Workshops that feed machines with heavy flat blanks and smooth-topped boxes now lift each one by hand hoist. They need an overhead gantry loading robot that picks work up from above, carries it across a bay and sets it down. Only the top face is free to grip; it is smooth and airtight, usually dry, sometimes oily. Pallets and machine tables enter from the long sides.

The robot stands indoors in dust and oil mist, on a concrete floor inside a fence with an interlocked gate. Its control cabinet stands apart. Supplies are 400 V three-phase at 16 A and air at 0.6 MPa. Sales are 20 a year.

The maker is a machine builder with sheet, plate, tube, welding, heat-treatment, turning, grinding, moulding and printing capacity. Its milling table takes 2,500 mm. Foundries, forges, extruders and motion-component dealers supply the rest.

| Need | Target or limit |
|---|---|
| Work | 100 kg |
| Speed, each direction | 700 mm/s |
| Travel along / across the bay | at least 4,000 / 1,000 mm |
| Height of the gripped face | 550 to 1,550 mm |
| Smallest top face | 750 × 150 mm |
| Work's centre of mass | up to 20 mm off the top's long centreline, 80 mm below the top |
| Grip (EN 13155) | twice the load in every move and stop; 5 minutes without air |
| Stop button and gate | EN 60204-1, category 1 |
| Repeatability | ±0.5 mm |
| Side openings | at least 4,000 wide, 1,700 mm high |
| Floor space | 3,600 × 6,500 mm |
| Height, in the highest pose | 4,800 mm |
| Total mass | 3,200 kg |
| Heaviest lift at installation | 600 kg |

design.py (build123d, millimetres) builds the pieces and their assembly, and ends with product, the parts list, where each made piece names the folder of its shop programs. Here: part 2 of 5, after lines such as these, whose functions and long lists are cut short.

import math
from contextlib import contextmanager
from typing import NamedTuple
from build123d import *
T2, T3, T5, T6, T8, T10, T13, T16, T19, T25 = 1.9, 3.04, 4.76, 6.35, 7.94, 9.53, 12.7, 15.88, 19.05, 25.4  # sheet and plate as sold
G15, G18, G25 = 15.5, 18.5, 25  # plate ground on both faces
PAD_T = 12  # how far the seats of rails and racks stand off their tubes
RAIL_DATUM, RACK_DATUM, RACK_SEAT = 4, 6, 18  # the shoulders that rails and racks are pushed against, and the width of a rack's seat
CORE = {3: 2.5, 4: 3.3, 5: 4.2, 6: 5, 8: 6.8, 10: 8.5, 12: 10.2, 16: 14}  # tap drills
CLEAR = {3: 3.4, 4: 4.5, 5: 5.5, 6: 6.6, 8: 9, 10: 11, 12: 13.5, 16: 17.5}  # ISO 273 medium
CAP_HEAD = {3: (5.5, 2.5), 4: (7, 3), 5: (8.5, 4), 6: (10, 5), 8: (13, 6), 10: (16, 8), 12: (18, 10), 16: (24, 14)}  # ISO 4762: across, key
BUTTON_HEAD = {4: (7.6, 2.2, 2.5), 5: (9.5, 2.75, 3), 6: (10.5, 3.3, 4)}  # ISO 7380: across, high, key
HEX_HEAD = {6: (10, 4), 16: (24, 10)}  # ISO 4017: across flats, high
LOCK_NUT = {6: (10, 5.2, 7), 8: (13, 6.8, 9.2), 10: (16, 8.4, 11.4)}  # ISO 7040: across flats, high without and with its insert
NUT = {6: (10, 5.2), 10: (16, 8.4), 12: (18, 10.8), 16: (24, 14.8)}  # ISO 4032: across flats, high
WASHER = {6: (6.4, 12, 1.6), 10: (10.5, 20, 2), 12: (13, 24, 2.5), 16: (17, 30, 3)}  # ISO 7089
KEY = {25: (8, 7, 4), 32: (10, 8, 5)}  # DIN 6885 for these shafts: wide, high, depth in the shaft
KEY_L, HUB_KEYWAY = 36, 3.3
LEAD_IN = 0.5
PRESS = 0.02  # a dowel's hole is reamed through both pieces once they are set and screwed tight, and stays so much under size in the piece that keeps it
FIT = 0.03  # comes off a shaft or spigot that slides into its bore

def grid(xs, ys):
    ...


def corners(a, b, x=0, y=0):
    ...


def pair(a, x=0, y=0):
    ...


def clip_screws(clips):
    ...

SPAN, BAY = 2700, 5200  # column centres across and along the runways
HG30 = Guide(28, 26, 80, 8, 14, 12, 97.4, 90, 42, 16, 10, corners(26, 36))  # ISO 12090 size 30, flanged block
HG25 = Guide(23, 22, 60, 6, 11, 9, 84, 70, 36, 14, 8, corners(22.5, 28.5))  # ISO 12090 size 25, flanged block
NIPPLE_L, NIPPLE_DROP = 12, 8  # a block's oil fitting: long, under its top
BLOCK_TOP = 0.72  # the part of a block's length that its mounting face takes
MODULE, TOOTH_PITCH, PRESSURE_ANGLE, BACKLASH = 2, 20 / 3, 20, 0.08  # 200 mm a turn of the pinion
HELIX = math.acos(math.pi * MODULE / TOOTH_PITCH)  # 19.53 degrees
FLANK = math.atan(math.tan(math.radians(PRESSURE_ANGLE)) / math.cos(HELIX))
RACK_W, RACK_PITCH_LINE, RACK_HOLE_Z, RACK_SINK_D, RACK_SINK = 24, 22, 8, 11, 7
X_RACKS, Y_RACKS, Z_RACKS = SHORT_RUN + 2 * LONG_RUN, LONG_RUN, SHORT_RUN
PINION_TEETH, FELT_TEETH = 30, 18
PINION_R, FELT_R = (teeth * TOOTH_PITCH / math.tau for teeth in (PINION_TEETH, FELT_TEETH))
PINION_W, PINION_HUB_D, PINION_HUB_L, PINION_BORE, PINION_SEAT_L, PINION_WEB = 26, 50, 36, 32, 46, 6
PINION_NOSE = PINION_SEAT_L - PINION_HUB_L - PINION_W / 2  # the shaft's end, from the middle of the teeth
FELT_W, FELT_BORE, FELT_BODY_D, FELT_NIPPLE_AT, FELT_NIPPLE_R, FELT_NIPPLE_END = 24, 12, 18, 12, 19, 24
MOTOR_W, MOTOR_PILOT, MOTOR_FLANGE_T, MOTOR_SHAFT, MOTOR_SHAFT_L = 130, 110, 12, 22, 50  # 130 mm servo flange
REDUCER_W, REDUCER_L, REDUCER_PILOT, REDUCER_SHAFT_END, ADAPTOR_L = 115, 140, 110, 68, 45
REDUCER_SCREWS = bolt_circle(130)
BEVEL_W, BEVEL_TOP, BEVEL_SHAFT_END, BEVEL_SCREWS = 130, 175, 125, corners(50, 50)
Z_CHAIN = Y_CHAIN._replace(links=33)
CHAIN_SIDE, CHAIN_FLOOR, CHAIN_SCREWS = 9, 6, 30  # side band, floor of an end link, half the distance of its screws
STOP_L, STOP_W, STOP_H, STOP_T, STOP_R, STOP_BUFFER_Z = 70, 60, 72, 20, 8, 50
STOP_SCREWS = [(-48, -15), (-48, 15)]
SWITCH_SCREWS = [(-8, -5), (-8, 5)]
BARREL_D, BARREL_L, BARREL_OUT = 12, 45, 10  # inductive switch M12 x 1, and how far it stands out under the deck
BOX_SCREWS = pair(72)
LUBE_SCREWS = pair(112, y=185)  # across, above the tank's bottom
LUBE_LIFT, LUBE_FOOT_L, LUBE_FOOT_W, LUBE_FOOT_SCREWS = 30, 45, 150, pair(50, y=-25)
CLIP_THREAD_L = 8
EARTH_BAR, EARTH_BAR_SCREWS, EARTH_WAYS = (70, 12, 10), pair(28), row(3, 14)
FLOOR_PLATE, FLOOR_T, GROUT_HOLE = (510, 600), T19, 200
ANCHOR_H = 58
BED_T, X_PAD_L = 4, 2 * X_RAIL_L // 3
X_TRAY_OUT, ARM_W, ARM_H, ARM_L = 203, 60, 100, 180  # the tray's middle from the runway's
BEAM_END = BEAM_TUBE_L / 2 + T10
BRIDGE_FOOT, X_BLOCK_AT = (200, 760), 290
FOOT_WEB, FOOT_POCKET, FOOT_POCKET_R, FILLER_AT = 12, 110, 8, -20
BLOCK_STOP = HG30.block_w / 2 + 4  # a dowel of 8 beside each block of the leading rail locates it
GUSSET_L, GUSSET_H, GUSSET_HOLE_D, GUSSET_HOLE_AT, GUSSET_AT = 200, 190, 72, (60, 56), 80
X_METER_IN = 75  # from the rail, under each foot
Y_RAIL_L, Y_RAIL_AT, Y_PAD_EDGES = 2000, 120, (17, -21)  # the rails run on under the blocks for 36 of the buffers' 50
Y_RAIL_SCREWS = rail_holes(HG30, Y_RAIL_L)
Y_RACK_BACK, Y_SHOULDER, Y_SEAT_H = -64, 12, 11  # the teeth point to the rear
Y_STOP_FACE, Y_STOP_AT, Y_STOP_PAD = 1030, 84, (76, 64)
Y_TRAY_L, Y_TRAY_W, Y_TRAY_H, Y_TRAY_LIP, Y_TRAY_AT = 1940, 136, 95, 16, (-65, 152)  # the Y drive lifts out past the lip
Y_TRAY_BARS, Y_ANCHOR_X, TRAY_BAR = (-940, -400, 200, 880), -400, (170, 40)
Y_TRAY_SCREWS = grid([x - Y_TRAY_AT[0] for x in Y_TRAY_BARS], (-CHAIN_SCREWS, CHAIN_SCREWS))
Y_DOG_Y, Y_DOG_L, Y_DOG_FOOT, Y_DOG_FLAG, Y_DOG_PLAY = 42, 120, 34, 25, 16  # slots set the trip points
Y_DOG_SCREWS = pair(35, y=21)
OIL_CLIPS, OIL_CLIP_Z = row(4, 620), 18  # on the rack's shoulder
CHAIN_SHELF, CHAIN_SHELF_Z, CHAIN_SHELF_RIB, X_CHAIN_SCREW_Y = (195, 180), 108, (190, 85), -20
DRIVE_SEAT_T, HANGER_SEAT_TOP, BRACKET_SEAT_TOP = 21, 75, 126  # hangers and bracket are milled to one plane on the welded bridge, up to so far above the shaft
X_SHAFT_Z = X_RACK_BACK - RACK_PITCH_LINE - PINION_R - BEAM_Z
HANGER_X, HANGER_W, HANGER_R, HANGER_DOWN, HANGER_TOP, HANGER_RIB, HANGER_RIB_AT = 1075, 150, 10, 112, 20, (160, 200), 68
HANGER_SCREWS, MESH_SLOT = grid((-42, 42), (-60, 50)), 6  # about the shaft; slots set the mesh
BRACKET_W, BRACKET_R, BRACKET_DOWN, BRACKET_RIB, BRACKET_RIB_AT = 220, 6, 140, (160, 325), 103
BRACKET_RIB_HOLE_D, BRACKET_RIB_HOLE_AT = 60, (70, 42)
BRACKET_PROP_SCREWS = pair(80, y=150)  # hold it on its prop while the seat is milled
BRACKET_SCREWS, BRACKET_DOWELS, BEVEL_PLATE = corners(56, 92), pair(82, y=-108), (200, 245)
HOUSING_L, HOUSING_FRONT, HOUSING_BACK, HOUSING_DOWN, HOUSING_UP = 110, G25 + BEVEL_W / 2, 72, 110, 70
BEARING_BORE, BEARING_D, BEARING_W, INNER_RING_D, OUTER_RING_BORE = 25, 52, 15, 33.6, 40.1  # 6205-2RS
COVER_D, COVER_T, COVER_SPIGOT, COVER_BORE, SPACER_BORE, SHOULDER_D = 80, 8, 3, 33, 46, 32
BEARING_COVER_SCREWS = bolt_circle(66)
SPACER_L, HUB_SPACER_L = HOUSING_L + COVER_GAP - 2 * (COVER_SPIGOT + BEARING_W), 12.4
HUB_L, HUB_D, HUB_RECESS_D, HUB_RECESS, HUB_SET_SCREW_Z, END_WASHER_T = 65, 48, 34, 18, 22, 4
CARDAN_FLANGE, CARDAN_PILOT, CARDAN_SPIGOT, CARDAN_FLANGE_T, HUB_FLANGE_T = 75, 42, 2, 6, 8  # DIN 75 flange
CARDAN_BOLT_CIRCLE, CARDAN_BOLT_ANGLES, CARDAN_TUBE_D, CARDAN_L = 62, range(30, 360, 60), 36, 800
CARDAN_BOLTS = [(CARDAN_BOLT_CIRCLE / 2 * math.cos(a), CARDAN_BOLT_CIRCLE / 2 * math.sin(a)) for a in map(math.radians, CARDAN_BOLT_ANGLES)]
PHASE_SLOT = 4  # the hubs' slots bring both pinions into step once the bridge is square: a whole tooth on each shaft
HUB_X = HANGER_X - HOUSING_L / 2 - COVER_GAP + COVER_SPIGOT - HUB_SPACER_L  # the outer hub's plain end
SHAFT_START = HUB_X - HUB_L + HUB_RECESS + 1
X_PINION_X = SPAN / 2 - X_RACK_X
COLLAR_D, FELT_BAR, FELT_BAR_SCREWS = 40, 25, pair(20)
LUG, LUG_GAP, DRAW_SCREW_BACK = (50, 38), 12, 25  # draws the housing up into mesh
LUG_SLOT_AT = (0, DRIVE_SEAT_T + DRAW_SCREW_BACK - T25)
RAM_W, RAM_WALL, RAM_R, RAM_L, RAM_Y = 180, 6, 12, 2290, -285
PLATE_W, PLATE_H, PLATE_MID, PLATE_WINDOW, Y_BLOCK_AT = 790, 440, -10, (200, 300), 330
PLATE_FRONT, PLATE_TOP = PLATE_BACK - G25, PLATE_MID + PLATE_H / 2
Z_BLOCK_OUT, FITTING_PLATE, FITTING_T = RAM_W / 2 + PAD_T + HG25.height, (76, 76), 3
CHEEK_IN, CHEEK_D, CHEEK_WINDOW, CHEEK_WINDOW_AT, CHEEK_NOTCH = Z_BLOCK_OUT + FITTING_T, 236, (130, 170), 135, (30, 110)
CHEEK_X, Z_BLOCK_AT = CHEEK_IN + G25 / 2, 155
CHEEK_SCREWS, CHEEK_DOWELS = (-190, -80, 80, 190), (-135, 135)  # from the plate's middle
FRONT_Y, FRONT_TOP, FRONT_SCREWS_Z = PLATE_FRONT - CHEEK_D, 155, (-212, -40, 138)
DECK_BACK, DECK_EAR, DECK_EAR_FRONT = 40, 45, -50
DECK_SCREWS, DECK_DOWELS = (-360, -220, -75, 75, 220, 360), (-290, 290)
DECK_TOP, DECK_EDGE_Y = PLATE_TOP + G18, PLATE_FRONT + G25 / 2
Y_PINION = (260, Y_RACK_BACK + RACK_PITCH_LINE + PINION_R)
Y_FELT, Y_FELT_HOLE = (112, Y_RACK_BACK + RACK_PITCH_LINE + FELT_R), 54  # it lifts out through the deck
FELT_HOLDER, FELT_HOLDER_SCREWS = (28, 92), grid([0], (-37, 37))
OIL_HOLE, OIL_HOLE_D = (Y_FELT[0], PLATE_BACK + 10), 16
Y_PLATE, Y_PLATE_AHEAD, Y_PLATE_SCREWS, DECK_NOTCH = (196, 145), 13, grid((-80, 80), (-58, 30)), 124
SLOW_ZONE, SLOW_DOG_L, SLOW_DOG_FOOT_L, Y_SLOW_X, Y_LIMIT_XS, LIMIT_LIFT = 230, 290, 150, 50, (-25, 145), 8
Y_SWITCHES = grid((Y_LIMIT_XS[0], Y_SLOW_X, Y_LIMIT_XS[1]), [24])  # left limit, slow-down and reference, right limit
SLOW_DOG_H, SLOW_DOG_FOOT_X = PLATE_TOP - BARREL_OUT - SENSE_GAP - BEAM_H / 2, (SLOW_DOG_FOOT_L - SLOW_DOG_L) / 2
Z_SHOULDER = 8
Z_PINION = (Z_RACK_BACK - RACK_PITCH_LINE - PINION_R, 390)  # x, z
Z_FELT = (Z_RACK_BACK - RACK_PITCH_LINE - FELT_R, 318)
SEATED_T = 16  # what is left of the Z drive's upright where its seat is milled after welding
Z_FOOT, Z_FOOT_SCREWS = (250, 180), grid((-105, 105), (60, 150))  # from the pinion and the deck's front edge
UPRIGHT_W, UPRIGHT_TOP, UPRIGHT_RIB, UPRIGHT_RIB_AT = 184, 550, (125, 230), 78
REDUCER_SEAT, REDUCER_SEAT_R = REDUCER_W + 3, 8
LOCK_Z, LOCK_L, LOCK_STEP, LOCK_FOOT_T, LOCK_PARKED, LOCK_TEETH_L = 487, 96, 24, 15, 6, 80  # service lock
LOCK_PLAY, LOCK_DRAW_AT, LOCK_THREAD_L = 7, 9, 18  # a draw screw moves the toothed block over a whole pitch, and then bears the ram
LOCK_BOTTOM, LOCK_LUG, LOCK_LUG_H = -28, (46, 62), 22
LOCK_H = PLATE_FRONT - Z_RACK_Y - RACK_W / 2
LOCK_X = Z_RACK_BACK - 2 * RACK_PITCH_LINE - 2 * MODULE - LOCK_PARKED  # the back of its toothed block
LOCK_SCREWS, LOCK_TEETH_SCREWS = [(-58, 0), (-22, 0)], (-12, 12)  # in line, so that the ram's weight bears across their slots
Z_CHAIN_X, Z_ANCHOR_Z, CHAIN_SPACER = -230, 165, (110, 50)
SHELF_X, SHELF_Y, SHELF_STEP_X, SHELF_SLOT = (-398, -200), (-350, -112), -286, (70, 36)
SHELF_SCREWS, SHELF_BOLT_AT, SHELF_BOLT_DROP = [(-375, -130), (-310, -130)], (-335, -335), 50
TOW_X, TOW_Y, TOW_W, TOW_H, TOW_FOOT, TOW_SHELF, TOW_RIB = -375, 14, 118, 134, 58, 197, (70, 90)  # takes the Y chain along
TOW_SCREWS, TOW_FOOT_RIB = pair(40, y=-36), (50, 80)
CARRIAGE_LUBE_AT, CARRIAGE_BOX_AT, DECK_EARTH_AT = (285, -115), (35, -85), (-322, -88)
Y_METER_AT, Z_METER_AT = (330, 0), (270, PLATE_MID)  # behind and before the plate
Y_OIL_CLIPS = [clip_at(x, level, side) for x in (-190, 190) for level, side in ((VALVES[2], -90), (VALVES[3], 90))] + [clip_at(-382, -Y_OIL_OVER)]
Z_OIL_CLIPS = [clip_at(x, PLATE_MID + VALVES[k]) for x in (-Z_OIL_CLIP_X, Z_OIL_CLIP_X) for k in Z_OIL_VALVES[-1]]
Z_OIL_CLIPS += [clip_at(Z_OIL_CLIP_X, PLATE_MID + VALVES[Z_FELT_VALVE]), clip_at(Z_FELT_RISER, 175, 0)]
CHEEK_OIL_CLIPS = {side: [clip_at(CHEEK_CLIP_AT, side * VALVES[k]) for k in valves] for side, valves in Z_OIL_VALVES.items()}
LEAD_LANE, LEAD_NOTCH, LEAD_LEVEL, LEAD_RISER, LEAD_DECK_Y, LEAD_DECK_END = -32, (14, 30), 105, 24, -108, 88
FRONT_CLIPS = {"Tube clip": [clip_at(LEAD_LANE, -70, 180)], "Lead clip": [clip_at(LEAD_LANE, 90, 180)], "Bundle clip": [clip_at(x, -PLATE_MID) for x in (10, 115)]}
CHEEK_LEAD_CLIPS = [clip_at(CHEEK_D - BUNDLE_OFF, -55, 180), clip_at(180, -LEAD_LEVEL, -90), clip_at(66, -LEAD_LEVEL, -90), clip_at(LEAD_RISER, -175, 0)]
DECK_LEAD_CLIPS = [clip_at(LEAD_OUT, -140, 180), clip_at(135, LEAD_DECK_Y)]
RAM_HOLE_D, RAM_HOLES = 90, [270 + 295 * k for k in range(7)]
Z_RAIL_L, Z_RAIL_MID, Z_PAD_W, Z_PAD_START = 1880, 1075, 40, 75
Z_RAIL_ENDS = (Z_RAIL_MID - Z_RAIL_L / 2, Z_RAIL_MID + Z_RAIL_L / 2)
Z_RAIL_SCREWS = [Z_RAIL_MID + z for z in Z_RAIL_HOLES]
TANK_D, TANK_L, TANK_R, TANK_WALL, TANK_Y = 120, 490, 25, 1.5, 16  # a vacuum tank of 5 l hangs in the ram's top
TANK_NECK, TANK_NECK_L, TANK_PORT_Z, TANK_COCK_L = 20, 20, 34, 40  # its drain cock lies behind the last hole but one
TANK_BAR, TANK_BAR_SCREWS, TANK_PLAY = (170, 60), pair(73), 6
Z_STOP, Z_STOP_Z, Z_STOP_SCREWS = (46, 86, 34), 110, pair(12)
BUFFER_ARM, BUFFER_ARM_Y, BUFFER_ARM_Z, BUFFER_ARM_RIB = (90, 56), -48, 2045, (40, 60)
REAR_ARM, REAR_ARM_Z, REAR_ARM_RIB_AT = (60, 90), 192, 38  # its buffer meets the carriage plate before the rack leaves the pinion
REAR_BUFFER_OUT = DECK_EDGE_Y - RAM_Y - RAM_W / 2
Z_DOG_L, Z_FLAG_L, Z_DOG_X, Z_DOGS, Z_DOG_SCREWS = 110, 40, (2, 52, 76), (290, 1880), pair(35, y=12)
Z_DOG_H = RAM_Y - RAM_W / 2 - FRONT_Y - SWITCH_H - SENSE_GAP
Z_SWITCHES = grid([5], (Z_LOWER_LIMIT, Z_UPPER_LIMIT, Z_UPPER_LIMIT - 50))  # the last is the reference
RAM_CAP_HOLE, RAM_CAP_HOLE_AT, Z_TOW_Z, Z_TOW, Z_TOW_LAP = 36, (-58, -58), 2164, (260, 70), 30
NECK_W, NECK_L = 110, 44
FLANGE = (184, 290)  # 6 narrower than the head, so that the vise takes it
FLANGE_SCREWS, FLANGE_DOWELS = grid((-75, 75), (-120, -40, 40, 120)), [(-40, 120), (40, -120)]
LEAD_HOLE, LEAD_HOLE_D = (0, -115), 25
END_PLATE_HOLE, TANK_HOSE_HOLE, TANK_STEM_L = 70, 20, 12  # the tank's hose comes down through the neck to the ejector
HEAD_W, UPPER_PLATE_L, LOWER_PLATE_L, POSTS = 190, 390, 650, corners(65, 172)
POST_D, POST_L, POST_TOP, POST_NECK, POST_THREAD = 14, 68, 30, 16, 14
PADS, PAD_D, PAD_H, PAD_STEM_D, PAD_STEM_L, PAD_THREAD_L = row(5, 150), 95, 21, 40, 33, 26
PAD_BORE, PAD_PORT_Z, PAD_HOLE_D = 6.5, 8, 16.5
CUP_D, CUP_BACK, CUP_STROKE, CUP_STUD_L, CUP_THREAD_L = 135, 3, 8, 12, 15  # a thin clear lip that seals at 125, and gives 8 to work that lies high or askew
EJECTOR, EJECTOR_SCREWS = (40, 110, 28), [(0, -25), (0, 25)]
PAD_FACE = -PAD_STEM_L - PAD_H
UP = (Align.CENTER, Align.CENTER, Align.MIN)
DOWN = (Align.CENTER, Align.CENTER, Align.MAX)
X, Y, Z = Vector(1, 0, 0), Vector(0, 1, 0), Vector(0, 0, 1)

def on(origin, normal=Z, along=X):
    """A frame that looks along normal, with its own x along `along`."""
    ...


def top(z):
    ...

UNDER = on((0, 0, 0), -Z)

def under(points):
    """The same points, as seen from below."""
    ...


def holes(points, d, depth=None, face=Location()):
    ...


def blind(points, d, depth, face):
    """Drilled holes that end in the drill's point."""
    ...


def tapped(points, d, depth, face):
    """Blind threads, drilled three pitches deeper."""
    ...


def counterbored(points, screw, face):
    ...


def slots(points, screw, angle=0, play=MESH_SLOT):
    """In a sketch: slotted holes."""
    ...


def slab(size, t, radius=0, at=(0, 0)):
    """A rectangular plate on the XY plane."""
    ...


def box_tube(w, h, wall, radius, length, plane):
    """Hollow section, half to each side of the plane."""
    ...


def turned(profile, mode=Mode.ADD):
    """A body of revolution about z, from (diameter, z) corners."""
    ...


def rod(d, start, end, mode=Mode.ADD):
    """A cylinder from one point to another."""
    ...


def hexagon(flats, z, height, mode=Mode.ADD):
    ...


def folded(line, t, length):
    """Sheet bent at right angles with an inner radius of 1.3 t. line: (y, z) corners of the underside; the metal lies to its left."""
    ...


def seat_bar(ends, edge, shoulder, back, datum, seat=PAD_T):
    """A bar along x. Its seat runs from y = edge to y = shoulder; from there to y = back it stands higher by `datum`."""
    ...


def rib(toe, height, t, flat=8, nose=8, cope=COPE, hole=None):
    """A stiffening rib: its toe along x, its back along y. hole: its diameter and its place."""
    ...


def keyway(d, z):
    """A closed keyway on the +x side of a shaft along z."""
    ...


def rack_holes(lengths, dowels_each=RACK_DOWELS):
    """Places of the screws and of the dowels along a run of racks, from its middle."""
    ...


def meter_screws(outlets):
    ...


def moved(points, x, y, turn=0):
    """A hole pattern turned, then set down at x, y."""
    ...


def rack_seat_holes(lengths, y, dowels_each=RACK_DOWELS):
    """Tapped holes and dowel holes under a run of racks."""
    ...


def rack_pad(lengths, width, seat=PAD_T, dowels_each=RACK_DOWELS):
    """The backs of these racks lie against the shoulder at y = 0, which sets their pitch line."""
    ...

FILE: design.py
def y_dog(length, high, screws_x=0):
    """Its flat flag passes under the Y switches."""
    with BuildPart() as part:
        folded([(-Y_DOG_FLAG, high - T3), (0, high - T3), (0, 0), (Y_DOG_FOOT, 0)], T3, length)
        with BuildSketch(), Locations(*moved(Y_DOG_SCREWS, screws_x, 0)):
            SlotOverall(CLEAR[5] + Y_DOG_PLAY, CLEAR[5])
        extrude(amount=T3, mode=Mode.SUBTRACT)
    return part.part


def make_y_dog():
    return y_dog(Y_DOG_L, SLOW_DOG_H + LIMIT_LIFT)


def make_y_slow_dog():
    """Its +x end reaches over a tray bar."""
    with BuildPart() as part:
        add(y_dog(SLOW_DOG_L, SLOW_DOG_H, SLOW_DOG_FOOT_X))
        with Locations((SLOW_DOG_FOOT_L - SLOW_DOG_L / 2, 0, 0)):
            Box(SLOW_DOG_L, 2 * Y_DOG_FOOT, T13, align=(Align.MIN, Align.CENTER, Align.MIN), mode=Mode.SUBTRACT)
    return part.part


X_BLOCKS = grid([0], (-X_BLOCK_AT, X_BLOCK_AT))
X_BLOCK_SCREWS = [p for at in X_BLOCKS for p in moved(HG30.holes, *at, 90)]
X_BLOCK_STOPS = moved(X_BLOCKS, BLOCK_STOP, 0)
X_METER_SCREWS, FOOT_SEAT_Z = moved(meter_screws(3), -X_METER_IN, 0, 90), T19 - FOOT_WEB - BED_T


def make_bridge_foot():
    """Each pocket takes the top of a block and its resin chock; over it stand a jack screw and a hole to fill by."""
    with BuildPart() as part:
        slab(BRIDGE_FOOT, T19, 5)
        with BuildSketch(), Locations(*X_BLOCKS):
            RectangleRounded(FOOT_POCKET, FOOT_POCKET, FOOT_POCKET_R)
        extrude(amount=T19 - FOOT_WEB, mode=Mode.SUBTRACT)
        holes(X_BLOCK_SCREWS, CLEAR[10])
        holes(X_BLOCK_STOPS, 8 - PRESS)
        holes(X_BLOCKS, 10)
        holes(moved(X_BLOCKS, FILLER_AT, 0), CLEAR[6])
        holes(X_METER_SCREWS, 5)
    return part.part


def make_block_chock():
    """Resin, cast on the waxed top of a block."""
    with BuildPart() as part:
        slab((HG30.block_w, round(BLOCK_TOP * HG30.block_l)), BED_T)
        holes([(0, 0), *moved(HG30.holes, 0, 0, 90)], CLEAR[10])
    return part.part


def make_foot_gusset():
    return rib(GUSSET_L, GUSSET_H, T13, nose=12, hole=(GUSSET_HOLE_D, GUSSET_HOLE_AT))


def make_y_rail_pad():
    """The rail stands on its shoulder."""
    with BuildPart() as part:
        seat_bar((-Y_RAIL_L / 2, Y_RAIL_L / 2), Y_PAD_EDGES[0], -HG30.rail_w / 2, Y_PAD_EDGES[1], RAIL_DATUM)
        holes(grid(Y_RAIL_SCREWS, [0]), 8)
    return part.part


def make_y_rack_pad():
    """The rack's back lies against the shoulder at y = 0."""
    with BuildPart() as part:
        seat_bar((-sum(Y_RACKS) / 2, sum(Y_RACKS) / 2), RACK_SEAT, 0, -Y_SHOULDER, RACK_W, Y_SEAT_H)
        rack_seat_holes(Y_RACKS, RACK_HOLE_Z)
        holes(grid(OIL_CLIPS, [OIL_CLIP_Z]), 4, None, on((0, -Y_SHOULDER, 0), -Y))
    return part.part


def make_y_stop_pad():
    with BuildPart() as part:
        slab(Y_STOP_PAD, T16, at=(-STOP_L / 2, 0))
        holes(STOP_SCREWS, 10)
    return part.part


def make_tray_bar():
    """Along x, from the beam's top out under the Y tray, whose middle is its origin."""
    with BuildPart() as part:
        slab(TRAY_BAR, T10, 3, at=(Y_TRAY_W / 2 - TRAY_BAR[0] / 2, 0))
        holes(pair(CHAIN_SCREWS), 6)
    return part.part


def make_y_chain_tray():
    with BuildPart() as part:
        half, lip, high = Y_TRAY_W / 2, Y_TRAY_W / 2 + Y_TRAY_LIP, Y_TRAY_H - T3
        folded([(-lip, high), (-half, high), (-half, 0), (half, 0), (half, high), (lip, high)], T3, Y_TRAY_L)
        holes(Y_TRAY_SCREWS, CLEAR[6])
    return part.part


def make_chain_shelf():
    with BuildPart() as part:
        slab(CHAIN_SHELF, T8, at=(CHAIN_SHELF[0] / 2, 0))
        holes(pair(CHAIN_SCREWS, SPAN / 2 + X_TRAY_OUT - BEAM_END, X_CHAIN_SCREW_Y), 6)
    return part.part


def make_chain_shelf_rib():
    return rib(*CHAIN_SHELF_RIB, T8, cope=8)


def make_lubricator_bracket():
    """The lubricator hangs on the face y = 0; the foot lies under it."""
    with BuildPart() as part:
        ear_x, ear_z = LUBE_SCREWS[1][0] + 15, LUBE_SCREWS[1][1] + LUBE_LIFT
        folded([(-LUBE_FOOT_L, 0), (T6, 0), (T6, ear_z + 15)], T6, 2 * ear_x)
        with BuildSketch(Plane.XZ):
            for side in (-1, 1):
                waist = side * LUBE_FOOT_W / 2
                Polygon((waist, 0), (side * ear_x, 0), (side * ear_x, ear_z - 20), (waist, ear_z - 110), align=None)
        extrude(amount=2 * LUBE_FOOT_L, both=True, mode=Mode.SUBTRACT)
        holes(LUBE_FOOT_SCREWS, CLEAR[6], 2 * T6)
        holes(moved(LUBE_SCREWS, 0, LUBE_LIFT), 6, 2 * T6, on((0, 0, 0), -Y))
    return part.part


# ================================================================ X drive
def drive_plate(width, down, radius, seat_top):
    """Welded to the beam's back, with its origin level with the X shaft; its lower part is then milled down to the seat."""
    high = HANGER_TOP - X_SHAFT_Z + down
    slab((width, high), T25, radius, at=(0, high / 2 - down))
    with Locations((0, seat_top, DRIVE_SEAT_T)):
        Box(width, high, T25, align=(Align.CENTER, Align.MAX, Align.MIN), mode=Mode.SUBTRACT)


def make_hanger():
    with BuildPart() as part:
        drive_plate(HANGER_W, HANGER_DOWN, HANGER_R, HANGER_SEAT_TOP)
        with BuildSketch(), Locations(*HANGER_SCREWS):
            SlotOverall(CLEAR[12] + MESH_SLOT, CLEAR[12], rotation=90)
        extrude(amount=DRIVE_SEAT_T, mode=Mode.SUBTRACT)
    return part.part


def make_hanger_rib():
    return rib(*HANGER_RIB, T10, cope=14)


def make_draw_lug():
    """Stands on the hanger above its seat, clear of the cutter. Its slot lets the screw follow the seat, however deep that is milled."""
    with BuildPart() as part:
        with BuildSketch():
            Rectangle(*LUG, align=(Align.CENTER, Align.MIN))
            slots([LUG_SLOT_AT], 10, 90)
        extrude(amount=T13)
    return part.part


def make_reducer_bracket():
    with BuildPart() as part:
        drive_plate(BRACKET_W, BRACKET_DOWN, BRACKET_R, BRACKET_SEAT_TOP)
        holes(BRACKET_SCREWS, CLEAR[12])
        holes(BRACKET_DOWELS, 8)
        holes(BRACKET_PROP_SCREWS, CLEAR[6])
    return part.part


def make_reducer_bracket_rib():
    return rib(*BRACKET_RIB, T10, cope=14, hole=(BRACKET_RIB_HOLE_D, BRACKET_RIB_HOLE_AT))


def make_x_reducer_plate():
    with BuildPart() as part:
        slab(BEVEL_PLATE, G25, 6)
        holes(BRACKET_SCREWS, 12)
        holes(BRACKET_DOWELS, 8 - PRESS)
        counterbored(BEVEL_SCREWS, 8, top(G25))
    return part.part


X_FELT_AT = (HOUSING_BACK + FELT_BAR / 2, PINION_R - FELT_R)


def make_pinion_housing():
    """The shaft runs along z; the face at -x lies on the hanger, and y is up. One piece serves both sides."""
    with BuildPart() as part:
        with BuildSketch():
            with Locations((-HOUSING_FRONT, -HOUSING_DOWN)):
                Rectangle(HOUSING_FRONT + HOUSING_BACK, HOUSING_DOWN + HOUSING_UP, align=Align.MIN)
        extrude(amount=HOUSING_L)
        bore = [(BEARING_D + 2 * LEAD_IN, 0), (BEARING_D, LEAD_IN), (BEARING_D, HOUSING_L - LEAD_IN), (BEARING_D + 2 * LEAD_IN, HOUSING_L)]
        turned([(0, 0), *bore, (0, HOUSING_L)], Mode.SUBTRACT)
        tapped(BEARING_COVER_SCREWS, 5, 15, top(HOUSING_L))
        tapped(BEARING_COVER_SCREWS, 5, 15, UNDER)
        tapped(FELT_BAR_SCREWS, 6, 17, on((HOUSING_BACK, X_FELT_AT[1], HOUSING_L / 2), X, Z))
        tapped(HANGER_SCREWS, 12, 24, on((-HOUSING_FRONT, 0, HOUSING_L / 2), -X, Z))
        tapped([(DRAW_SCREW_BACK - HOUSING_FRONT, 0)], 10, 28, on((0, HOUSING_UP, HOUSING_L / 2), Y))
    return part.part


def make_x_felt_holder():
    """Lies on the housing's back with z = 0, and comes off with the felt pinion at its +x end; the mesh stays as it is set."""
    with BuildPart() as part:
        Box(HOUSING_L, FELT_BAR, FELT_BAR, align=UP)
        holes(FELT_BAR_SCREWS, CLEAR[6])
        tapped([(0, 0)], 10, 18, on((HOUSING_L / 2, 0, FELT_BAR / 2), X, Y))
    return part.part


def make_bearing_cover():
    """Its spigot, under z = 0, bears on the outer ring alone."""
    with BuildPart() as part:
        spigot = BEARING_D - FIT
        turned([(SPACER_BORE, -COVER_SPIGOT), (spigot - 2 * LEAD_IN, -COVER_SPIGOT), (spigot, LEAD_IN - COVER_SPIGOT), (spigot, 0), (COVER_D, 0),
                (COVER_D, COVER_T - 1), (COVER_D - 2, COVER_T), (COVER_BORE, COVER_T), (COVER_BORE, 0), (SPACER_BORE, 0)])
        holes(BEARING_COVER_SCREWS, CLEAR[5])
    return part.part


def ring(outside, bore, length):
    with BuildPart() as part:
        turned([(bore, 0), (outside - 2 * LEAD_IN, 0), (outside, LEAD_IN), (outside, length - LEAD_IN), (outside - 2 * LEAD_IN, length), (bore, length)])
    return part.part


def make_outer_spacer():
    """Faced to one length with the inner spacer, so that neither bearing is strained."""
    return ring(BEARING_D - 0.1, SPACER_BORE, SPACER_L)


def make_inner_spacer():
    return ring(SHOULDER_D, BEARING_BORE + 0.1, SPACER_L)


def make_hub_spacer():
    return ring(SHOULDER_D, BEARING_BORE + 0.1, HUB_SPACER_L)


def make_end_washer():
    return ring(HUB_RECESS_D - 1, CLEAR[8], END_WASHER_T)


SHAFT_L = X_PINION_X + PINION_NOSE - SHAFT_START
SHAFT_HUB_SEAT = HUB_X + HUB_SPACER_L - 1 - SHAFT_START
SHAFT_SHOULDER = HANGER_X + HOUSING_L / 2 - COVER_SPIGOT - SHAFT_START
SHAFT_COLLAR = (SHAFT_SHOULDER + COVER_SPIGOT + COVER_T + 4, SHAFT_L - PINION_SEAT_L - 1)
KEY_FROM_END = 23  # to the middle of a key


def make_pinion_shaft():
    """From the hub's end at z = 0 to the pinion's."""
    with BuildPart() as part:
        hub, seat = BEARING_BORE - FIT, PINION_BORE - FIT
        turned([(0, 0), (hub - 2, 0), (hub, 1), (hub, SHAFT_HUB_SEAT - 1), (BEARING_BORE, SHAFT_HUB_SEAT), (BEARING_BORE, SHAFT_SHOULDER),
                (SHOULDER_D, SHAFT_SHOULDER), (SHOULDER_D, SHAFT_COLLAR[0]), (COLLAR_D, SHAFT_COLLAR[0]), (COLLAR_D, SHAFT_COLLAR[1]),
                (seat, SHAFT_COLLAR[1]), (seat, SHAFT_L - 1), (seat - 2, SHAFT_L), (0, SHAFT_L)])
        tapped([(0, 0)], 8, 20, UNDER)
        tapped([(0, 0)], 10, 22, top(SHAFT_L))
        keyway(BEARING_BORE, KEY_FROM_END)
        keyway(PINION_BORE, SHAFT_L - KEY_FROM_END)
    return part.part

def make_flange_hub():
    """Companion flange of a cardan shaft, DIN 75; the flange's face lies at z = HUB_L."""
    with BuildPart() as part:
        spigot, end, floor = CARDAN_PILOT - FIT, HUB_L + CARDAN_SPIGOT, HUB_L - HUB_RECESS
        turned([(BEARING_BORE + 2 * LEAD_IN, 0), (HUB_D - 2, 0), (HUB_D, 1), (HUB_D, HUB_L - HUB_FLANGE_T), (CARDAN_FLANGE, HUB_L - HUB_FLANGE_T),
                (CARDAN_FLANGE, HUB_L), (spigot, HUB_L), (spigot, end - LEAD_IN), (spigot - 2 * LEAD_IN, end), (HUB_RECESS_D, end),
                (HUB_RECESS_D, floor), (BEARING_BORE, floor), (BEARING_BORE, LEAD_IN)])
        Box(BEARING_BORE / 2 + HUB_KEYWAY, KEY[BEARING_BORE][0], floor, align=(Align.MIN, Align.CENTER, Align.MIN), mode=Mode.SUBTRACT)
        with BuildSketch(Plane.XY.offset(HUB_L)):
            for bolt, angle in zip(CARDAN_BOLTS, CARDAN_BOLT_ANGLES):
                with Locations(bolt):
                    SlotOverall(CLEAR[6] + PHASE_SLOT, CLEAR[6], rotation=angle + 90)
        extrude(amount=-HUB_FLANGE_T, mode=Mode.SUBTRACT)
        rod(6, (BEARING_BORE / 2, 0, HUB_SET_SCREW_Z), (HUB_D, 0, HUB_SET_SCREW_Z), Mode.SUBTRACT)
    return part.part


# ================================================================ carriage
Y_BLOCKS = corners(Y_BLOCK_AT, Y_RAIL_AT)
Y_BLOCK_SCREWS = [p for at in Y_BLOCKS for p in moved(HG30.holes, *at)]
Y_BLOCK_STOPS = pair(Y_BLOCK_AT, y=Y_RAIL_AT + BLOCK_STOP)
PLATE_CHEEK_SCREWS = grid((-CHEEK_X, CHEEK_X), [PLATE_MID + z for z in CHEEK_SCREWS])
PLATE_CHEEK_DOWELS = grid((-CHEEK_X, CHEEK_X), [PLATE_MID + z for z in CHEEK_DOWELS])
FRONT_SCREWS = grid((-CHEEK_X, CHEEK_X), FRONT_SCREWS_Z)
DOWEL_IN = 16  # how deep a dowel stands in a blind hole


def make_carriage_plate():
    """Seen from the front; its back, z = 0, lies on the Y blocks."""
    with BuildPart() as part:
        with BuildSketch(), Locations((0, PLATE_MID)):
            Rectangle(PLATE_W, PLATE_H)
            RectangleRounded(*PLATE_WINDOW, 30, mode=Mode.SUBTRACT)
        extrude(amount=G25)
        counterbored(Y_BLOCK_SCREWS, 10, top(G25))
        counterbored(under(PLATE_CHEEK_SCREWS), 10, UNDER)
        holes(PLATE_CHEEK_DOWELS, 8 - PRESS)
        blind(under(Y_BLOCK_STOPS), 8 - PRESS, DOWEL_IN + 2, UNDER)
        holes(pair(CHAIN_SCREWS, Z_CHAIN_X, Z_ANCHOR_Z), 6)
        holes([p for at in (*pair(*Y_METER_AT), Z_METER_AT) for p in moved(meter_screws(5), *at, 90)], 5)  # the Y metering bar fits at either end
        tapped(clip_screws(Z_OIL_CLIPS), 4, CLIP_THREAD_L, top(G25))
        tapped(clip_screws(Y_OIL_CLIPS), 4, CLIP_THREAD_L, UNDER)
        edge = on((0, PLATE_TOP, G25 / 2), Y)
        tapped(grid(DECK_SCREWS, [0]), 10, 20, edge)
        blind(grid(DECK_DOWELS, [0]), 8 - PRESS, DOWEL_IN + 2, edge)
    return part.part


Z_BLOCKS = grid([PLATE_FRONT - RAM_Y], (-Z_BLOCK_AT, Z_BLOCK_AT))
Z_BLOCK_SCREWS = [p for at in Z_BLOCKS for p in moved(HG25.holes, *at, 90)]


def cheek(up):
    """x runs forward from the carriage plate, and z = 0 lies on the fitting plates; up is 1 where y points up."""
    with BuildPart() as part:
        with BuildSketch():
            Rectangle(CHEEK_D, PLATE_H, align=(Align.MIN, Align.CENTER))
            RectangleRounded(2 * CHEEK_NOTCH[0], CHEEK_NOTCH[1], 15, mode=Mode.SUBTRACT)  # for the oil lines
            with Locations((CHEEK_WINDOW_AT, 0)):
                RectangleRounded(*CHEEK_WINDOW, 25, mode=Mode.SUBTRACT)
        extrude(amount=G25)
        holes(Z_BLOCK_SCREWS, CLEAR[8])
        back, front = on((0, 0, G25 / 2), -X, Y), on((CHEEK_D, 0, G25 / 2), X, Y)
        tapped(grid(CHEEK_SCREWS, [0]), 10, 20, back)
        blind(grid(CHEEK_DOWELS, [0]), 8, DOWEL_IN + 2, back)
        tapped([(up * (z - PLATE_MID), 0) for z in FRONT_SCREWS_Z], 6, 13, front)
        tapped(clip_screws(CHEEK_OIL_CLIPS[-up]), 4, CLIP_THREAD_L, UNDER)
    return part.part


def make_left_cheek():
    return cheek(1)


def make_right_cheek():
    with BuildPart() as part:
        add(cheek(-1))
        with BuildSketch(), Locations((CHEEK_D, 0)):
            RectangleRounded(2 * LEAD_NOTCH[0], LEAD_NOTCH[1], 5)
        extrude(amount=G25, mode=Mode.SUBTRACT)
        tapped(clip_screws(CHEEK_LEAD_CLIPS), 4, CLIP_THREAD_L, top(G25))
    return part.part


def make_fitting_plate():
    """Between a Z block and its cheek. Each is ground to the gap that is measured once the ram hangs between the cheeks, so that no block is strained."""
    with BuildPart() as part:
        slab(FITTING_PLATE, FITTING_T, 3)
        holes(HG25.holes, CLEAR[8])
    return part.part


def make_front_plate():
    with BuildPart() as part:
        bottom = PLATE_MID - PLATE_H / 2
        slab((2 * (CHEEK_IN + G25), FRONT_TOP - bottom), T6, 3, at=(0, (FRONT_TOP + bottom) / 2))
        holes(FRONT_SCREWS, CLEAR[6])
        holes([p for at in Z_SWITCHES for p in moved(SWITCH_SCREWS, *at)], 3)
        holes(clip_screws(sum(FRONT_CLIPS.values(), [])), 4, face=UNDER)
    return part.part


def make_deck():
    """Lies on the carriage plate's upper edge and carries both drives."""
    with BuildPart() as part:
        with BuildSketch():
            half, ear = PLATE_W / 2, -PLATE_W / 2 - DECK_EAR
            Polygon((-half, PLATE_FRONT), (half, PLATE_FRONT), (half, DECK_BACK), (ear, DECK_BACK), (ear, DECK_EAR_FRONT), (-half, DECK_EAR_FRONT - DECK_EAR), align=None)
            with Locations(Y_PINION):
                RectangleRounded(DECK_NOTCH, DECK_NOTCH, 10, mode=Mode.SUBTRACT)
        extrude(amount=G18)
        counterbored(grid(DECK_SCREWS, [DECK_EDGE_Y]), 10, top(G18))
        holes(grid(DECK_DOWELS, [DECK_EDGE_Y]), 8)
        holes(moved(Z_FOOT_SCREWS, Z_PINION[0], PLATE_FRONT) + moved(Y_PLATE_SCREWS, *Y_PINION), 10)
        holes(moved(TOW_SCREWS, TOW_X, TOW_Y) + SHELF_SCREWS + moved(LUBE_FOOT_SCREWS, *CARRIAGE_LUBE_AT) + moved(FELT_HOLDER_SCREWS, *Y_FELT), 6)
        holes([Y_FELT], Y_FELT_HOLE)
        holes([OIL_HOLE], OIL_HOLE_D)
        holes(Y_SWITCHES, BARREL_D)  # M12 x 1
        holes(moved(EARTH_BAR_SCREWS, *DECK_EARTH_AT), 5)
        tapped(moved(BOX_SCREWS, *CARRIAGE_BOX_AT, 90) + clip_screws(DECK_LEAD_CLIPS), 4, 10, top(G18))
    return part.part


def make_y_felt_holder():
    """Bridges the hole in the deck, and lifts off with the felt pinion."""
    with BuildPart() as part:
        slab(FELT_HOLDER, T13, 5)
        holes([(0, 0)], 10)
        holes(FELT_HOLDER_SCREWS, CLEAR[6])
    return part.part


def reducer_seat(t):
    """The pilot bore of a planetary reducer, with its lead-in at z = t, and its four screw holes."""
    bore = REDUCER_PILOT
    turned([(0, 0), (bore, 0), (bore, t - LEAD_IN), (bore + 2 * LEAD_IN, t), (0, t)], Mode.SUBTRACT)
    holes(REDUCER_SCREWS, CLEAR[8])


def make_y_reducer_plate():
    with BuildPart() as part:
        with BuildSketch():
            with Locations((0, -Y_PLATE_AHEAD / 2)):
                RectangleRounded(*Y_PLATE, 8)
            slots(Y_PLATE_SCREWS, 10, 90)
        extrude(amount=G15)
        reducer_seat(G15)
    return part.part


def make_z_drive_foot():
    """Its underside is milled from thicker plate, once upright and ribs are welded on."""
    with BuildPart() as part:
        with BuildSketch():
            Rectangle(*Z_FOOT, align=(Align.CENTER, Align.MIN))
            slots(Z_FOOT_SCREWS, 10)
        extrude(amount=G15)
    return part.part


def make_z_drive_upright():
    """Seen from the reducer, about the pinion's axis. Its seat and pilot are milled once foot and ribs are welded on."""
    with BuildPart() as part:
        bottom, head = DECK_TOP + G15 - Z_PINION[1], UPRIGHT_TOP - Z_PINION[1]
        slab((UPRIGHT_W, head - bottom), G18, at=(0, (head + bottom) / 2))
        fillet(part.edges().filter_by(Axis.Z).group_by(Axis.Y)[-1], 6)
        with BuildSketch(Plane.XY.offset(SEATED_T)):
            RectangleRounded(REDUCER_SEAT, REDUCER_SEAT, REDUCER_SEAT_R)
        extrude(amount=G18 - SEATED_T, mode=Mode.SUBTRACT)
        reducer_seat(SEATED_T)
        behind = lambda points: [(Z_PINION[0] - x, z - Z_PINION[1]) for x, z in points]
        holes(behind([Z_FELT]), 10)
        holes(behind(moved(LOCK_SCREWS, LOCK_X, LOCK_Z)), 8)
    return part.part


def make_z_drive_rib():
    return rib(*UPRIGHT_RIB, T10)


def make_lock_slide():
    """Carries the toothed block into the Z rack for service; x = 0 lies under the block's back, and y is up."""
    with BuildPart() as part:
        with BuildSketch(Plane.XZ.offset(-LOCK_LUG[1])):
            nose = RACK_SEAT
            Polygon((nose - LOCK_L, 0), (nose, 0), (nose, LOCK_H), (nose - LOCK_STEP, LOCK_H), (nose - LOCK_STEP, LOCK_FOOT_T), (nose - LOCK_L, LOCK_FOOT_T), align=None)
        extrude(amount=LOCK_LUG[1] - LOCK_BOTTOM)
        with Locations((nose, LOCK_LUG[0], LOCK_H)):
            Box(LOCK_STEP, LOCK_LUG[1] - LOCK_LUG[0], LOCK_LUG_H, align=(Align.MAX, Align.MIN, Align.MIN))
        holes([(0, 0)], CLEAR[8], None, on((LOCK_DRAW_AT, LOCK_LUG[1], LOCK_H + RACK_W / 2), Y))
        with BuildSketch():
            travel = LOCK_PARKED + 2 * MODULE
            with Locations(*moved(LOCK_SCREWS, -travel / 2, 0)):
                SlotOverall(CLEAR[8] + travel, CLEAR[8])
        extrude(amount=LOCK_FOOT_T, mode=Mode.SUBTRACT)
        tapped(grid([RACK_HOLE_Z], LOCK_TEETH_SCREWS), 6, 12, top(LOCK_H))
    return part.part


def make_lock_teeth():
    """A short rack of the other hand; the draw screw goes into its end at x = LOCK_TEETH_L."""
    with BuildPart() as part:
        rack_bar(LOCK_TEETH_L, -1)
        for width, depth in ((CLEAR[6], RACK_W), (RACK_SINK_D, RACK_SINK)):
            with BuildSketch(Plane(on((LOCK_TEETH_L / 2, RACK_W / 2, RACK_HOLE_Z), Y))), Locations(*grid(LOCK_TEETH_SCREWS, [0])):
                SlotOverall(width + LOCK_PLAY, width)
            extrude(amount=-depth, mode=Mode.SUBTRACT)
        tapped([(0, 0)], 8, LOCK_THREAD_L, on((LOCK_TEETH_L, 0, LOCK_DRAW_AT), X, Y))
    return part.part


def make_chain_spacer():
    with BuildPart() as part:
        slab(CHAIN_SPACER, T16, 3)
        holes(pair(CHAIN_SCREWS), CLEAR[6])
    return part.part


Z_ANCHOR_Y = PLATE_FRONT - T16 - Z_CHAIN.high / 2


def make_cable_shelf():
    """Guides the head's lines into the Z chain."""
    with BuildPart() as part:
        with BuildSketch() as outline:
            (left, right), (front, back), step = SHELF_X, SHELF_Y, PLATE_FRONT - 4
            Polygon((left, front), (right, front), (right, step), (SHELF_STEP_X, step), (SHELF_STEP_X, back), (left, back), align=None)
            fillet(outline.vertices(), 4)
            with Locations((Z_CHAIN_X - 30, Z_ANCHOR_Y)):
                SlotOverall(*SHELF_SLOT, mode=Mode.SUBTRACT)
        extrude(amount=T8)
        holes(SHELF_SCREWS, CLEAR[6])
        holes([SHELF_BOLT_AT], 6)
    return part.part


def make_tow_bracket():
    with BuildPart() as part:
        folded([(-TOW_FOOT, 0), (T6, 0), (T6, TOW_H - T6), (TOW_SHELF, TOW_H - T6)], T6, TOW_W)
        holes(TOW_SCREWS, CLEAR[6])
        holes(moved(pair(CHAIN_SCREWS), 0, Y_TRAY_AT[1] - TOW_Y, 90), 6)
    return part.part


def make_tow_bracket_rib():
    return rib(*TOW_RIB, T5, flat=5, nose=5)


def make_tow_foot_rib():
    return rib(*TOW_FOOT_RIB, T5, flat=5, nose=5)


# ================================================================ ram and head
def make_ram_tube():
    with BuildPart() as part:
        box_tube(RAM_W, RAM_W, RAM_WALL, RAM_R, RAM_L, Plane.XY.offset(RAM_L / 2))
        front = on((0, -RAM_W / 2, 0), -Y)
        holes(grid([0], RAM_HOLES), RAM_HOLE_D, 2 * RAM_WALL, front)
        holes([(Z_DOG_X[1] + y, z + x) for z in Z_DOGS for x, y in Z_DOG_SCREWS], 4, 2 * RAM_WALL, front)
        for side in (-1, 1):
            holes(grid([0], Z_RAIL_SCREWS), CORE[6], 2 * RAM_WALL, on((side * RAM_W / 2, 0, 0), X, Y))
    return part.part


def make_z_rail_pad():
    """Its shoulder ends with the rail, above the stop."""
    with BuildPart() as part:
        seat_bar(Z_RAIL_ENDS, -Z_PAD_W / 2, HG25.rail_w / 2, Z_PAD_W / 2, RAIL_DATUM)
        slab((Z_RAIL_ENDS[0] - Z_PAD_START, Z_PAD_W), PAD_T, at=((Z_RAIL_ENDS[0] + Z_PAD_START) / 2, 0))
        holes(grid(Z_RAIL_SCREWS, [0]), 6)
        holes(moved(Z_STOP_SCREWS, Z_STOP_Z, 0), 8)
    return part.part


def make_z_rack_bar():
    """Stands on the ram's side with the back of its shoulder."""
    return rack_pad(Z_RACKS, RACK_SEAT + Z_SHOULDER)


def make_z_stop():
    with BuildPart() as part:
        Box(*Z_STOP, align=UP)
        counterbored(Z_STOP_SCREWS, 8, top(Z_STOP[2]))
    return part.part


def make_z_dog():
    """x runs along the ram; the flag stands over the switches' lane."""
    with BuildPart() as part:
        tip, step, foot = (x - Z_DOG_X[1] for x in Z_DOG_X)
        folded([(tip, Z_DOG_H - T2), (step - T2, Z_DOG_H - T2), (step - T2, 0), (foot, 0)], T2, Z_DOG_L)
        with Locations((Z_FLAG_L - Z_DOG_L / 2, 4, 0)):
            Box(Z_DOG_L, Z_DOG_L, 2 * Z_DOG_H, align=(Align.MIN, Align.MAX, Align.MIN), mode=Mode.SUBTRACT)
        holes(Z_DOG_SCREWS, CLEAR[4])
    return part.part


def make_ram_end_plate():
    with BuildPart() as part:
        slab((RAM_W, RAM_W), T13, RAM_R)
        holes([(0, 0)], END_PLATE_HOLE)
    return part.part


def make_ram_cap():
    """The tank lifts out through it."""
    with BuildPart() as part:
        slab((RAM_W, RAM_W), T8, RAM_R)
        holes([(0, TANK_Y)], TANK_D + TANK_PLAY)
        holes([RAM_CAP_HOLE_AT], RAM_CAP_HOLE)
        holes(moved(TANK_BAR_SCREWS, 0, TANK_Y), 6)
    return part.part


def make_tank_bar():
    with BuildPart() as part:
        slab(TANK_BAR, T6, 8)
        holes([(0, 0)], TANK_NECK + 1)
        holes(TANK_BAR_SCREWS, CLEAR[6])
    return part.part


def make_neck():
    with BuildPart() as part:
        box_tube(NECK_W, NECK_W, RAM_WALL, RAM_R, NECK_L, Plane.XY.offset(NECK_L / 2))
    return part.part


def make_tool_flange():
    """Welded to neck and end plate as a short stub, whose face is milled from thicker plate before it goes onto the stress-relieved ram."""
    with BuildPart() as part:
        slab(FLANGE, G15, 6)
        holes(FLANGE_SCREWS, 12)
        holes(FLANGE_DOWELS, 10)
        holes([LEAD_HOLE], LEAD_HOLE_D)
        holes([(0, 0)], TANK_HOSE_HOLE)
    return part.part


def make_buffer_arm():
    with BuildPart() as part:
        slab(BUFFER_ARM, T13, at=(BUFFER_ARM[0] / 2, 0))
        fillet(part.edges().filter_by(Axis.Z).group_by(Axis.X)[-1], 10)
        holes([(CHEEK_X - RAM_W / 2, 0)], 8)
    return part.part


def make_rear_buffer_arm():
    with BuildPart() as part:
        slab(REAR_ARM, T13, at=(REAR_ARM[0] / 2, 0))
        fillet(part.edges().filter_by(Axis.Z).group_by(Axis.X)[-1], 10)
        holes([(REAR_BUFFER_OUT, 0)], 8)
    return part.part


def make_buffer_arm_rib():
    return rib(*BUFFER_ARM_RIB, T10, flat=6, nose=6, cope=8)


def make_z_chain_arm():
    with BuildPart() as part:
        slab(Z_TOW, T10, 5, at=(-Z_TOW_LAP - Z_TOW[0] / 2, 0))
        holes(pair(CHAIN_SCREWS, Z_CHAIN_X), 6)
    return part.part


def make_upper_head_plate():
    with BuildPart() as part:
        slab((HEAD_W, UPPER_PLATE_L), T16, 4)
        holes(FLANGE_SCREWS, CLEAR[12])
        holes(FLANGE_DOWELS, 10 - PRESS)
        holes(POSTS, CLEAR[10])
        holes([LEAD_HOLE], LEAD_HOLE_D)
        holes([(0, 0)], TANK_HOSE_HOLE)
        holes(EJECTOR_SCREWS, 5)
    return part.part


def make_lower_head_plate():
    with BuildPart() as part:
        slab((HEAD_W, LOWER_PLATE_L), T16, 4)
        holes(POSTS, 10)
        holes(grid([0], PADS), PAD_HOLE_D)
    return part.part


def make_head_post():
    """Screwed into the lower plate, whose top is z = 0, until the cups hang level, and locked there by a nut."""
    with BuildPart() as part:
        low, neck, end = -POST_THREAD, POST_NECK, POST_L + POST_TOP
        turned([(0, low), (8, low), (10, low + 1), (10, neck), (POST_D, neck), (POST_D, POST_L), (10, POST_L), (10, end - 1), (8, end), (0, end)])
    return part.part


def make_suction_pad():
    """The shoulder under the lower plate is z = 0. The vacuum comes down its bore to the cup, which its face backs."""
    with BuildPart() as part:
        back = -PAD_STEM_L
        turned([(PAD_BORE, PAD_FACE), (PAD_D - 2, PAD_FACE), (PAD_D, PAD_FACE + 1), (PAD_D, back - 1), (PAD_D - 2, back),
                (PAD_STEM_D, back), (PAD_STEM_D, 0), (16, 0), (16, PAD_THREAD_L - 1), (14, PAD_THREAD_L), (PAD_BORE, PAD_THREAD_L)])
        tapped([(0, 0)], 10, CUP_THREAD_L, on((0, 0, PAD_FACE), -Z))
        holes([(0, 0)], CORE[8], 14, top(PAD_THREAD_L))
        holes([(0, 0)], 8, 10, top(PAD_THREAD_L))
        gauge_port = on((0, -PAD_STEM_D / 2, back + PAD_PORT_Z), -Y)
        holes([(0, 0)], CORE[8], PAD_STEM_D / 2, gauge_port)
        holes([(0, 0)], 8, 10, gauge_port)
    return part.part


# ================================================================ bought: fasteners
def shank(d, length):
    tip = min(0.12 * d, 0.6)
    turned([(0, 0), (d, 0), (d, tip - length), (d - 2 * tip, -length), (0, -length)])


def cap_screw(d, length):
    head, key = CAP_HEAD[d]
    with BuildPart() as part:
        shank(d, length)
        turned([(0, 0), (head, 0), (head, 0.9 * d), (head - 0.18 * d, d), (0, d)])
        hexagon(key, 0.45 * d, d, Mode.SUBTRACT)
    return part.part


def button_screw(d, length):
    head, high, key = BUTTON_HEAD[d]
    with BuildPart() as part:
        shank(d, length)
        turned([(0, 0), (head, 0), (head, 0.15 * high), (0.9 * head, 0.4 * high), (0.45 * head, high), (0, high)])
        hexagon(key, 0.4 * high, high, Mode.SUBTRACT)
    return part.part


def hex_bolt(d, length):
    flats, high = HEX_HEAD[d]
    with BuildPart() as part:
        shank(d, length)
        hexagon(flats, 0, high)
    return part.part


def set_screw(d, length):
    with BuildPart() as part:
        shank(d, length)
        hexagon(d / 2, -d / 2, d, Mode.SUBTRACT)
    return part.part


def threaded_rod(d, length):
    with BuildPart() as part:
        shank(d, length)
    return part.part


def nut(d, flats, high):
    with BuildPart() as part:
        hexagon(flats, 0, high)
        turned([(d, 0), (flats, 0), (1.2 * flats, 0.08 * flats), (1.2 * flats, high - 0.08 * flats), (flats, high), (d, high)], Mode.INTERSECT)
    return part.part


def lock_nut(d):
    flats, high, with_insert = LOCK_NUT[d]
    with BuildPart() as part:
        add(nut(d, flats, high))
        turned([(d, high), (0.94 * flats, high), (0.8 * flats, with_insert), (d, with_insert)])
    return part.part


def washer(d):
    bore, outside, t = WASHER[d]
    with BuildPart() as part:
        Cylinder(outside / 2, t, align=UP)
        Hole(bore / 2)
    return part.part


def dowel(d, length):
    with BuildPart() as part:
        Cylinder(d / 2, length, align=UP)
        chamfer(part.edges().filter_by(GeomType.CIRCLE), d / 10)
    return part.part


def parallel_key(d):
    wide, high, _ = KEY[d]
    with BuildPart() as part:
        with BuildSketch():
            SlotOverall(KEY_L, wide)
        extrude(amount=high)
    return part.part


def make_anchor():
    """Wedge anchor with its washer and nut; what lies in the concrete is left off"""
    with BuildPart() as part:
        rod(12, (0, 0, 0), (0, 0, ANCHOR_H))
        rod(WASHER[12][1], (0, 0, FLOOR_T), (0, 0, FLOOR_T + WASHER[12][2]))
        hexagon(NUT[12][0], FLOOR_T + WASHER[12][2], NUT[12][1])
    return part.part


def make_bearing_ring(bore, outside):
    with BuildPart() as part:
        Cylinder(outside / 2, BEARING_W, align=UP)
        Hole(bore / 2)
    return part.part


# ================================================================ bought: guides and gearing
def rail_section(guide, play=0):
    with BuildSketch(Plane.YZ) as sketch:
        w, h = guide.rail_w / 2 + play, guide.rail_h
        side = [(w, 0), (w, 0.3 * h), (w - 3, 0.42 * h), (w - 3, 0.6 * h), (w, 0.72 * h), (w, h - 2 + play), (w - 2, h + play)]
        Polygon(*side, *[(-y, z) for y, z in side[::-1]], align=None)
    return sketch.sketch


def rail(guide, length, screws):
    with BuildPart() as part:
        extrude(rail_section(guide), length / 2, both=True)
        with Locations(*[(x, 0, guide.rail_h) for x in screws]):
            CounterBoreHole(guide.screw / 2 + 0.5, guide.sink_d / 2, guide.sink)
    return part.part


def block(guide):
    """Stands on the rail's seat; its oil fitting points along +x."""
    with BuildPart() as part:
        with Locations((0, 0, 6)):
            Box(guide.block_l, guide.block_w * 2 / 3, guide.height - 7, align=UP)
        with Locations((0, 0, guide.height)):
            Box(BLOCK_TOP * guide.block_l, guide.block_w, guide.flange, align=DOWN)
        nipple = guide.height - NIPPLE_DROP
        rod(8, (0, 0, nipple), (guide.block_l / 2 + NIPPLE_L, 0, nipple))
        extrude(rail_section(guide, 0.05), guide.block_l, both=True, mode=Mode.SUBTRACT)
        holes(guide.holes, guide.block_screw, guide.flange, top(guide.height))
    return part.part


def rack_bar(length, hand):
    """From x = 0, with its teeth up; a gap lies at x = 0."""
    lean, slope = hand * math.tan(HELIX), math.tan(FLANK)
    root, tip, gap = RACK_PITCH_LINE - 1.25 * MODULE, RACK_PITCH_LINE + MODULE, (TOOTH_PITCH + BACKLASH) / 4
    half = lambda z: gap + (z - RACK_PITCH_LINE) * slope
    teeth = [(k * TOOTH_PITCH + side * half(z), z) for k in range(-2, round(length / TOOTH_PITCH) + 3) for side, z in ((-1, tip), (-1, root), (1, root), (1, tip))]
    with BuildSketch(Plane.XZ) as sketch:
        Polygon((teeth[-1][0], 0), *teeth[::-1], (teeth[0][0], 0), align=None)
    extrude(sketch.sketch, RACK_W, dir=(lean, 1, 0), both=True)
    Box(length, RACK_W, 2 * tip, align=(Align.MIN, Align.CENTER, Align.MIN), mode=Mode.INTERSECT)


def rack(length):
    """Its screw heads lie at +y."""
    with BuildPart() as part:
        rack_bar(length, 1)
        face, (screw_places, dowel_places) = on((length / 2, RACK_W / 2, RACK_HOLE_Z), Y), rack_holes([length])
        with Locations(*[face * Pos(x, 0) for x in screw_places]):
            CounterBoreHole(3.5, RACK_SINK_D / 2, RACK_SINK)
        holes(grid(dowel_places, [0]), 6, None, face)
    return part.part


def helical_teeth(teeth, width, backlash):
    """Involute teeth, half to each side of z = 0, where one points along +x."""
    pitch_r = teeth * TOOTH_PITCH / math.tau
    involute = lambda r: (lambda a: math.tan(a) - a)(math.acos(min(1, pitch_r * math.cos(FLANK) / r)))
    half = lambda r: (TOOTH_PITCH - backlash) / 4 / pitch_r + involute(pitch_r) - involute(r)
    twist, radii = -width * math.tan(HELIX) / pitch_r, [pitch_r + k * MODULE for k in (-1.25, -0.6, 0, 0.5, 1)]
    flanks = []
    for k in range(teeth):
        for side in (-1, 1):
            angles = [math.tau * k / teeth - twist / 2 + side * half(r) for r in radii]
            flanks.append([(r * math.cos(a), r * math.sin(a)) for r, a in zip(radii, angles)][::-side])
    with BuildSketch(Plane.XY.offset(-width / 2)) as sketch:
        with BuildLine():
            for flank, following in zip(flanks, flanks[1:] + flanks[:1]):
                Spline(*flank)
                Line(flank[-1], following[0])
        make_face()
    add(Solid.extrude_linear_with_rotation(sketch.sketch.face(), (0, 0, 0), (0, 0, width), math.degrees(twist)))

def make_pinion():
    """Its hub points along +z; the shaft's end bears on the web."""
    with BuildPart() as part:
        helical_teeth(PINION_TEETH, PINION_W, BACKLASH / 2)
        end = PINION_W / 2 + PINION_HUB_L
        rod(PINION_HUB_D, (0, 0, PINION_W / 2), (0, 0, end))
        seat, head = -PINION_NOSE, -PINION_NOSE - PINION_WEB
        turned([(0, end), (PINION_BORE + 2 * LEAD_IN, end), (PINION_BORE, end - LEAD_IN), (PINION_BORE, seat), (CLEAR[10], seat), (CLEAR[10], head),
                (22, head), (22, -PINION_W), (0, -PINION_W)], Mode.SUBTRACT)
        with Locations((0, 0, seat)):
            Box(PINION_BORE / 2 + HUB_KEYWAY, KEY[PINION_BORE][0], PINION_SEAT_L, align=(Align.MIN, Align.CENTER, Align.MIN), mode=Mode.SUBTRACT)
    return part.part


def make_felt_pinion():
    with BuildPart() as part:
        helical_teeth(FELT_TEETH, FELT_W, 0.4)
        Hole(FELT_BORE / 2 + 0.05)
    return part.part


def felt_axle(reach, straight=False):
    """Screwed in at z = 0; reach is the way to the middle of its felt pinion. Its oil fitting points along +x, or `straight` out of its thread."""
    with BuildPart() as part:
        a, b = reach - FELT_W / 2 - 0.2, reach + FELT_W / 2 + 0.2
        turned([(0, -14), (10, -14), (10, 0), (FELT_BODY_D, 0), (FELT_BODY_D, a), (FELT_BORE, a), (FELT_BORE, b), (FELT_BODY_D, b), (FELT_BODY_D, b + 2), (0, b + 2)])
        if straight:
            rod(7, (0, 0, 0), (0, 0, -FELT_NIPPLE_END))
        else:
            rod(8, (0, 0, FELT_NIPPLE_AT), (FELT_NIPPLE_R, 0, FELT_NIPPLE_AT))
    return part.part


def motor_frame(z, length):
    """A length of the servo's frame, its corners cut back for the flange screws."""
    with BuildSketch(Plane.XY.offset(z)) as sketch:
        Rectangle(MOTOR_W, MOTOR_W)
        chamfer(sketch.vertices(), 12)
        with Locations(*corners(MOTOR_W / 2, MOTOR_W / 2)):
            RectangleRounded(48, 48, 10, mode=Mode.SUBTRACT)
    extrude(sketch.sketch, length)
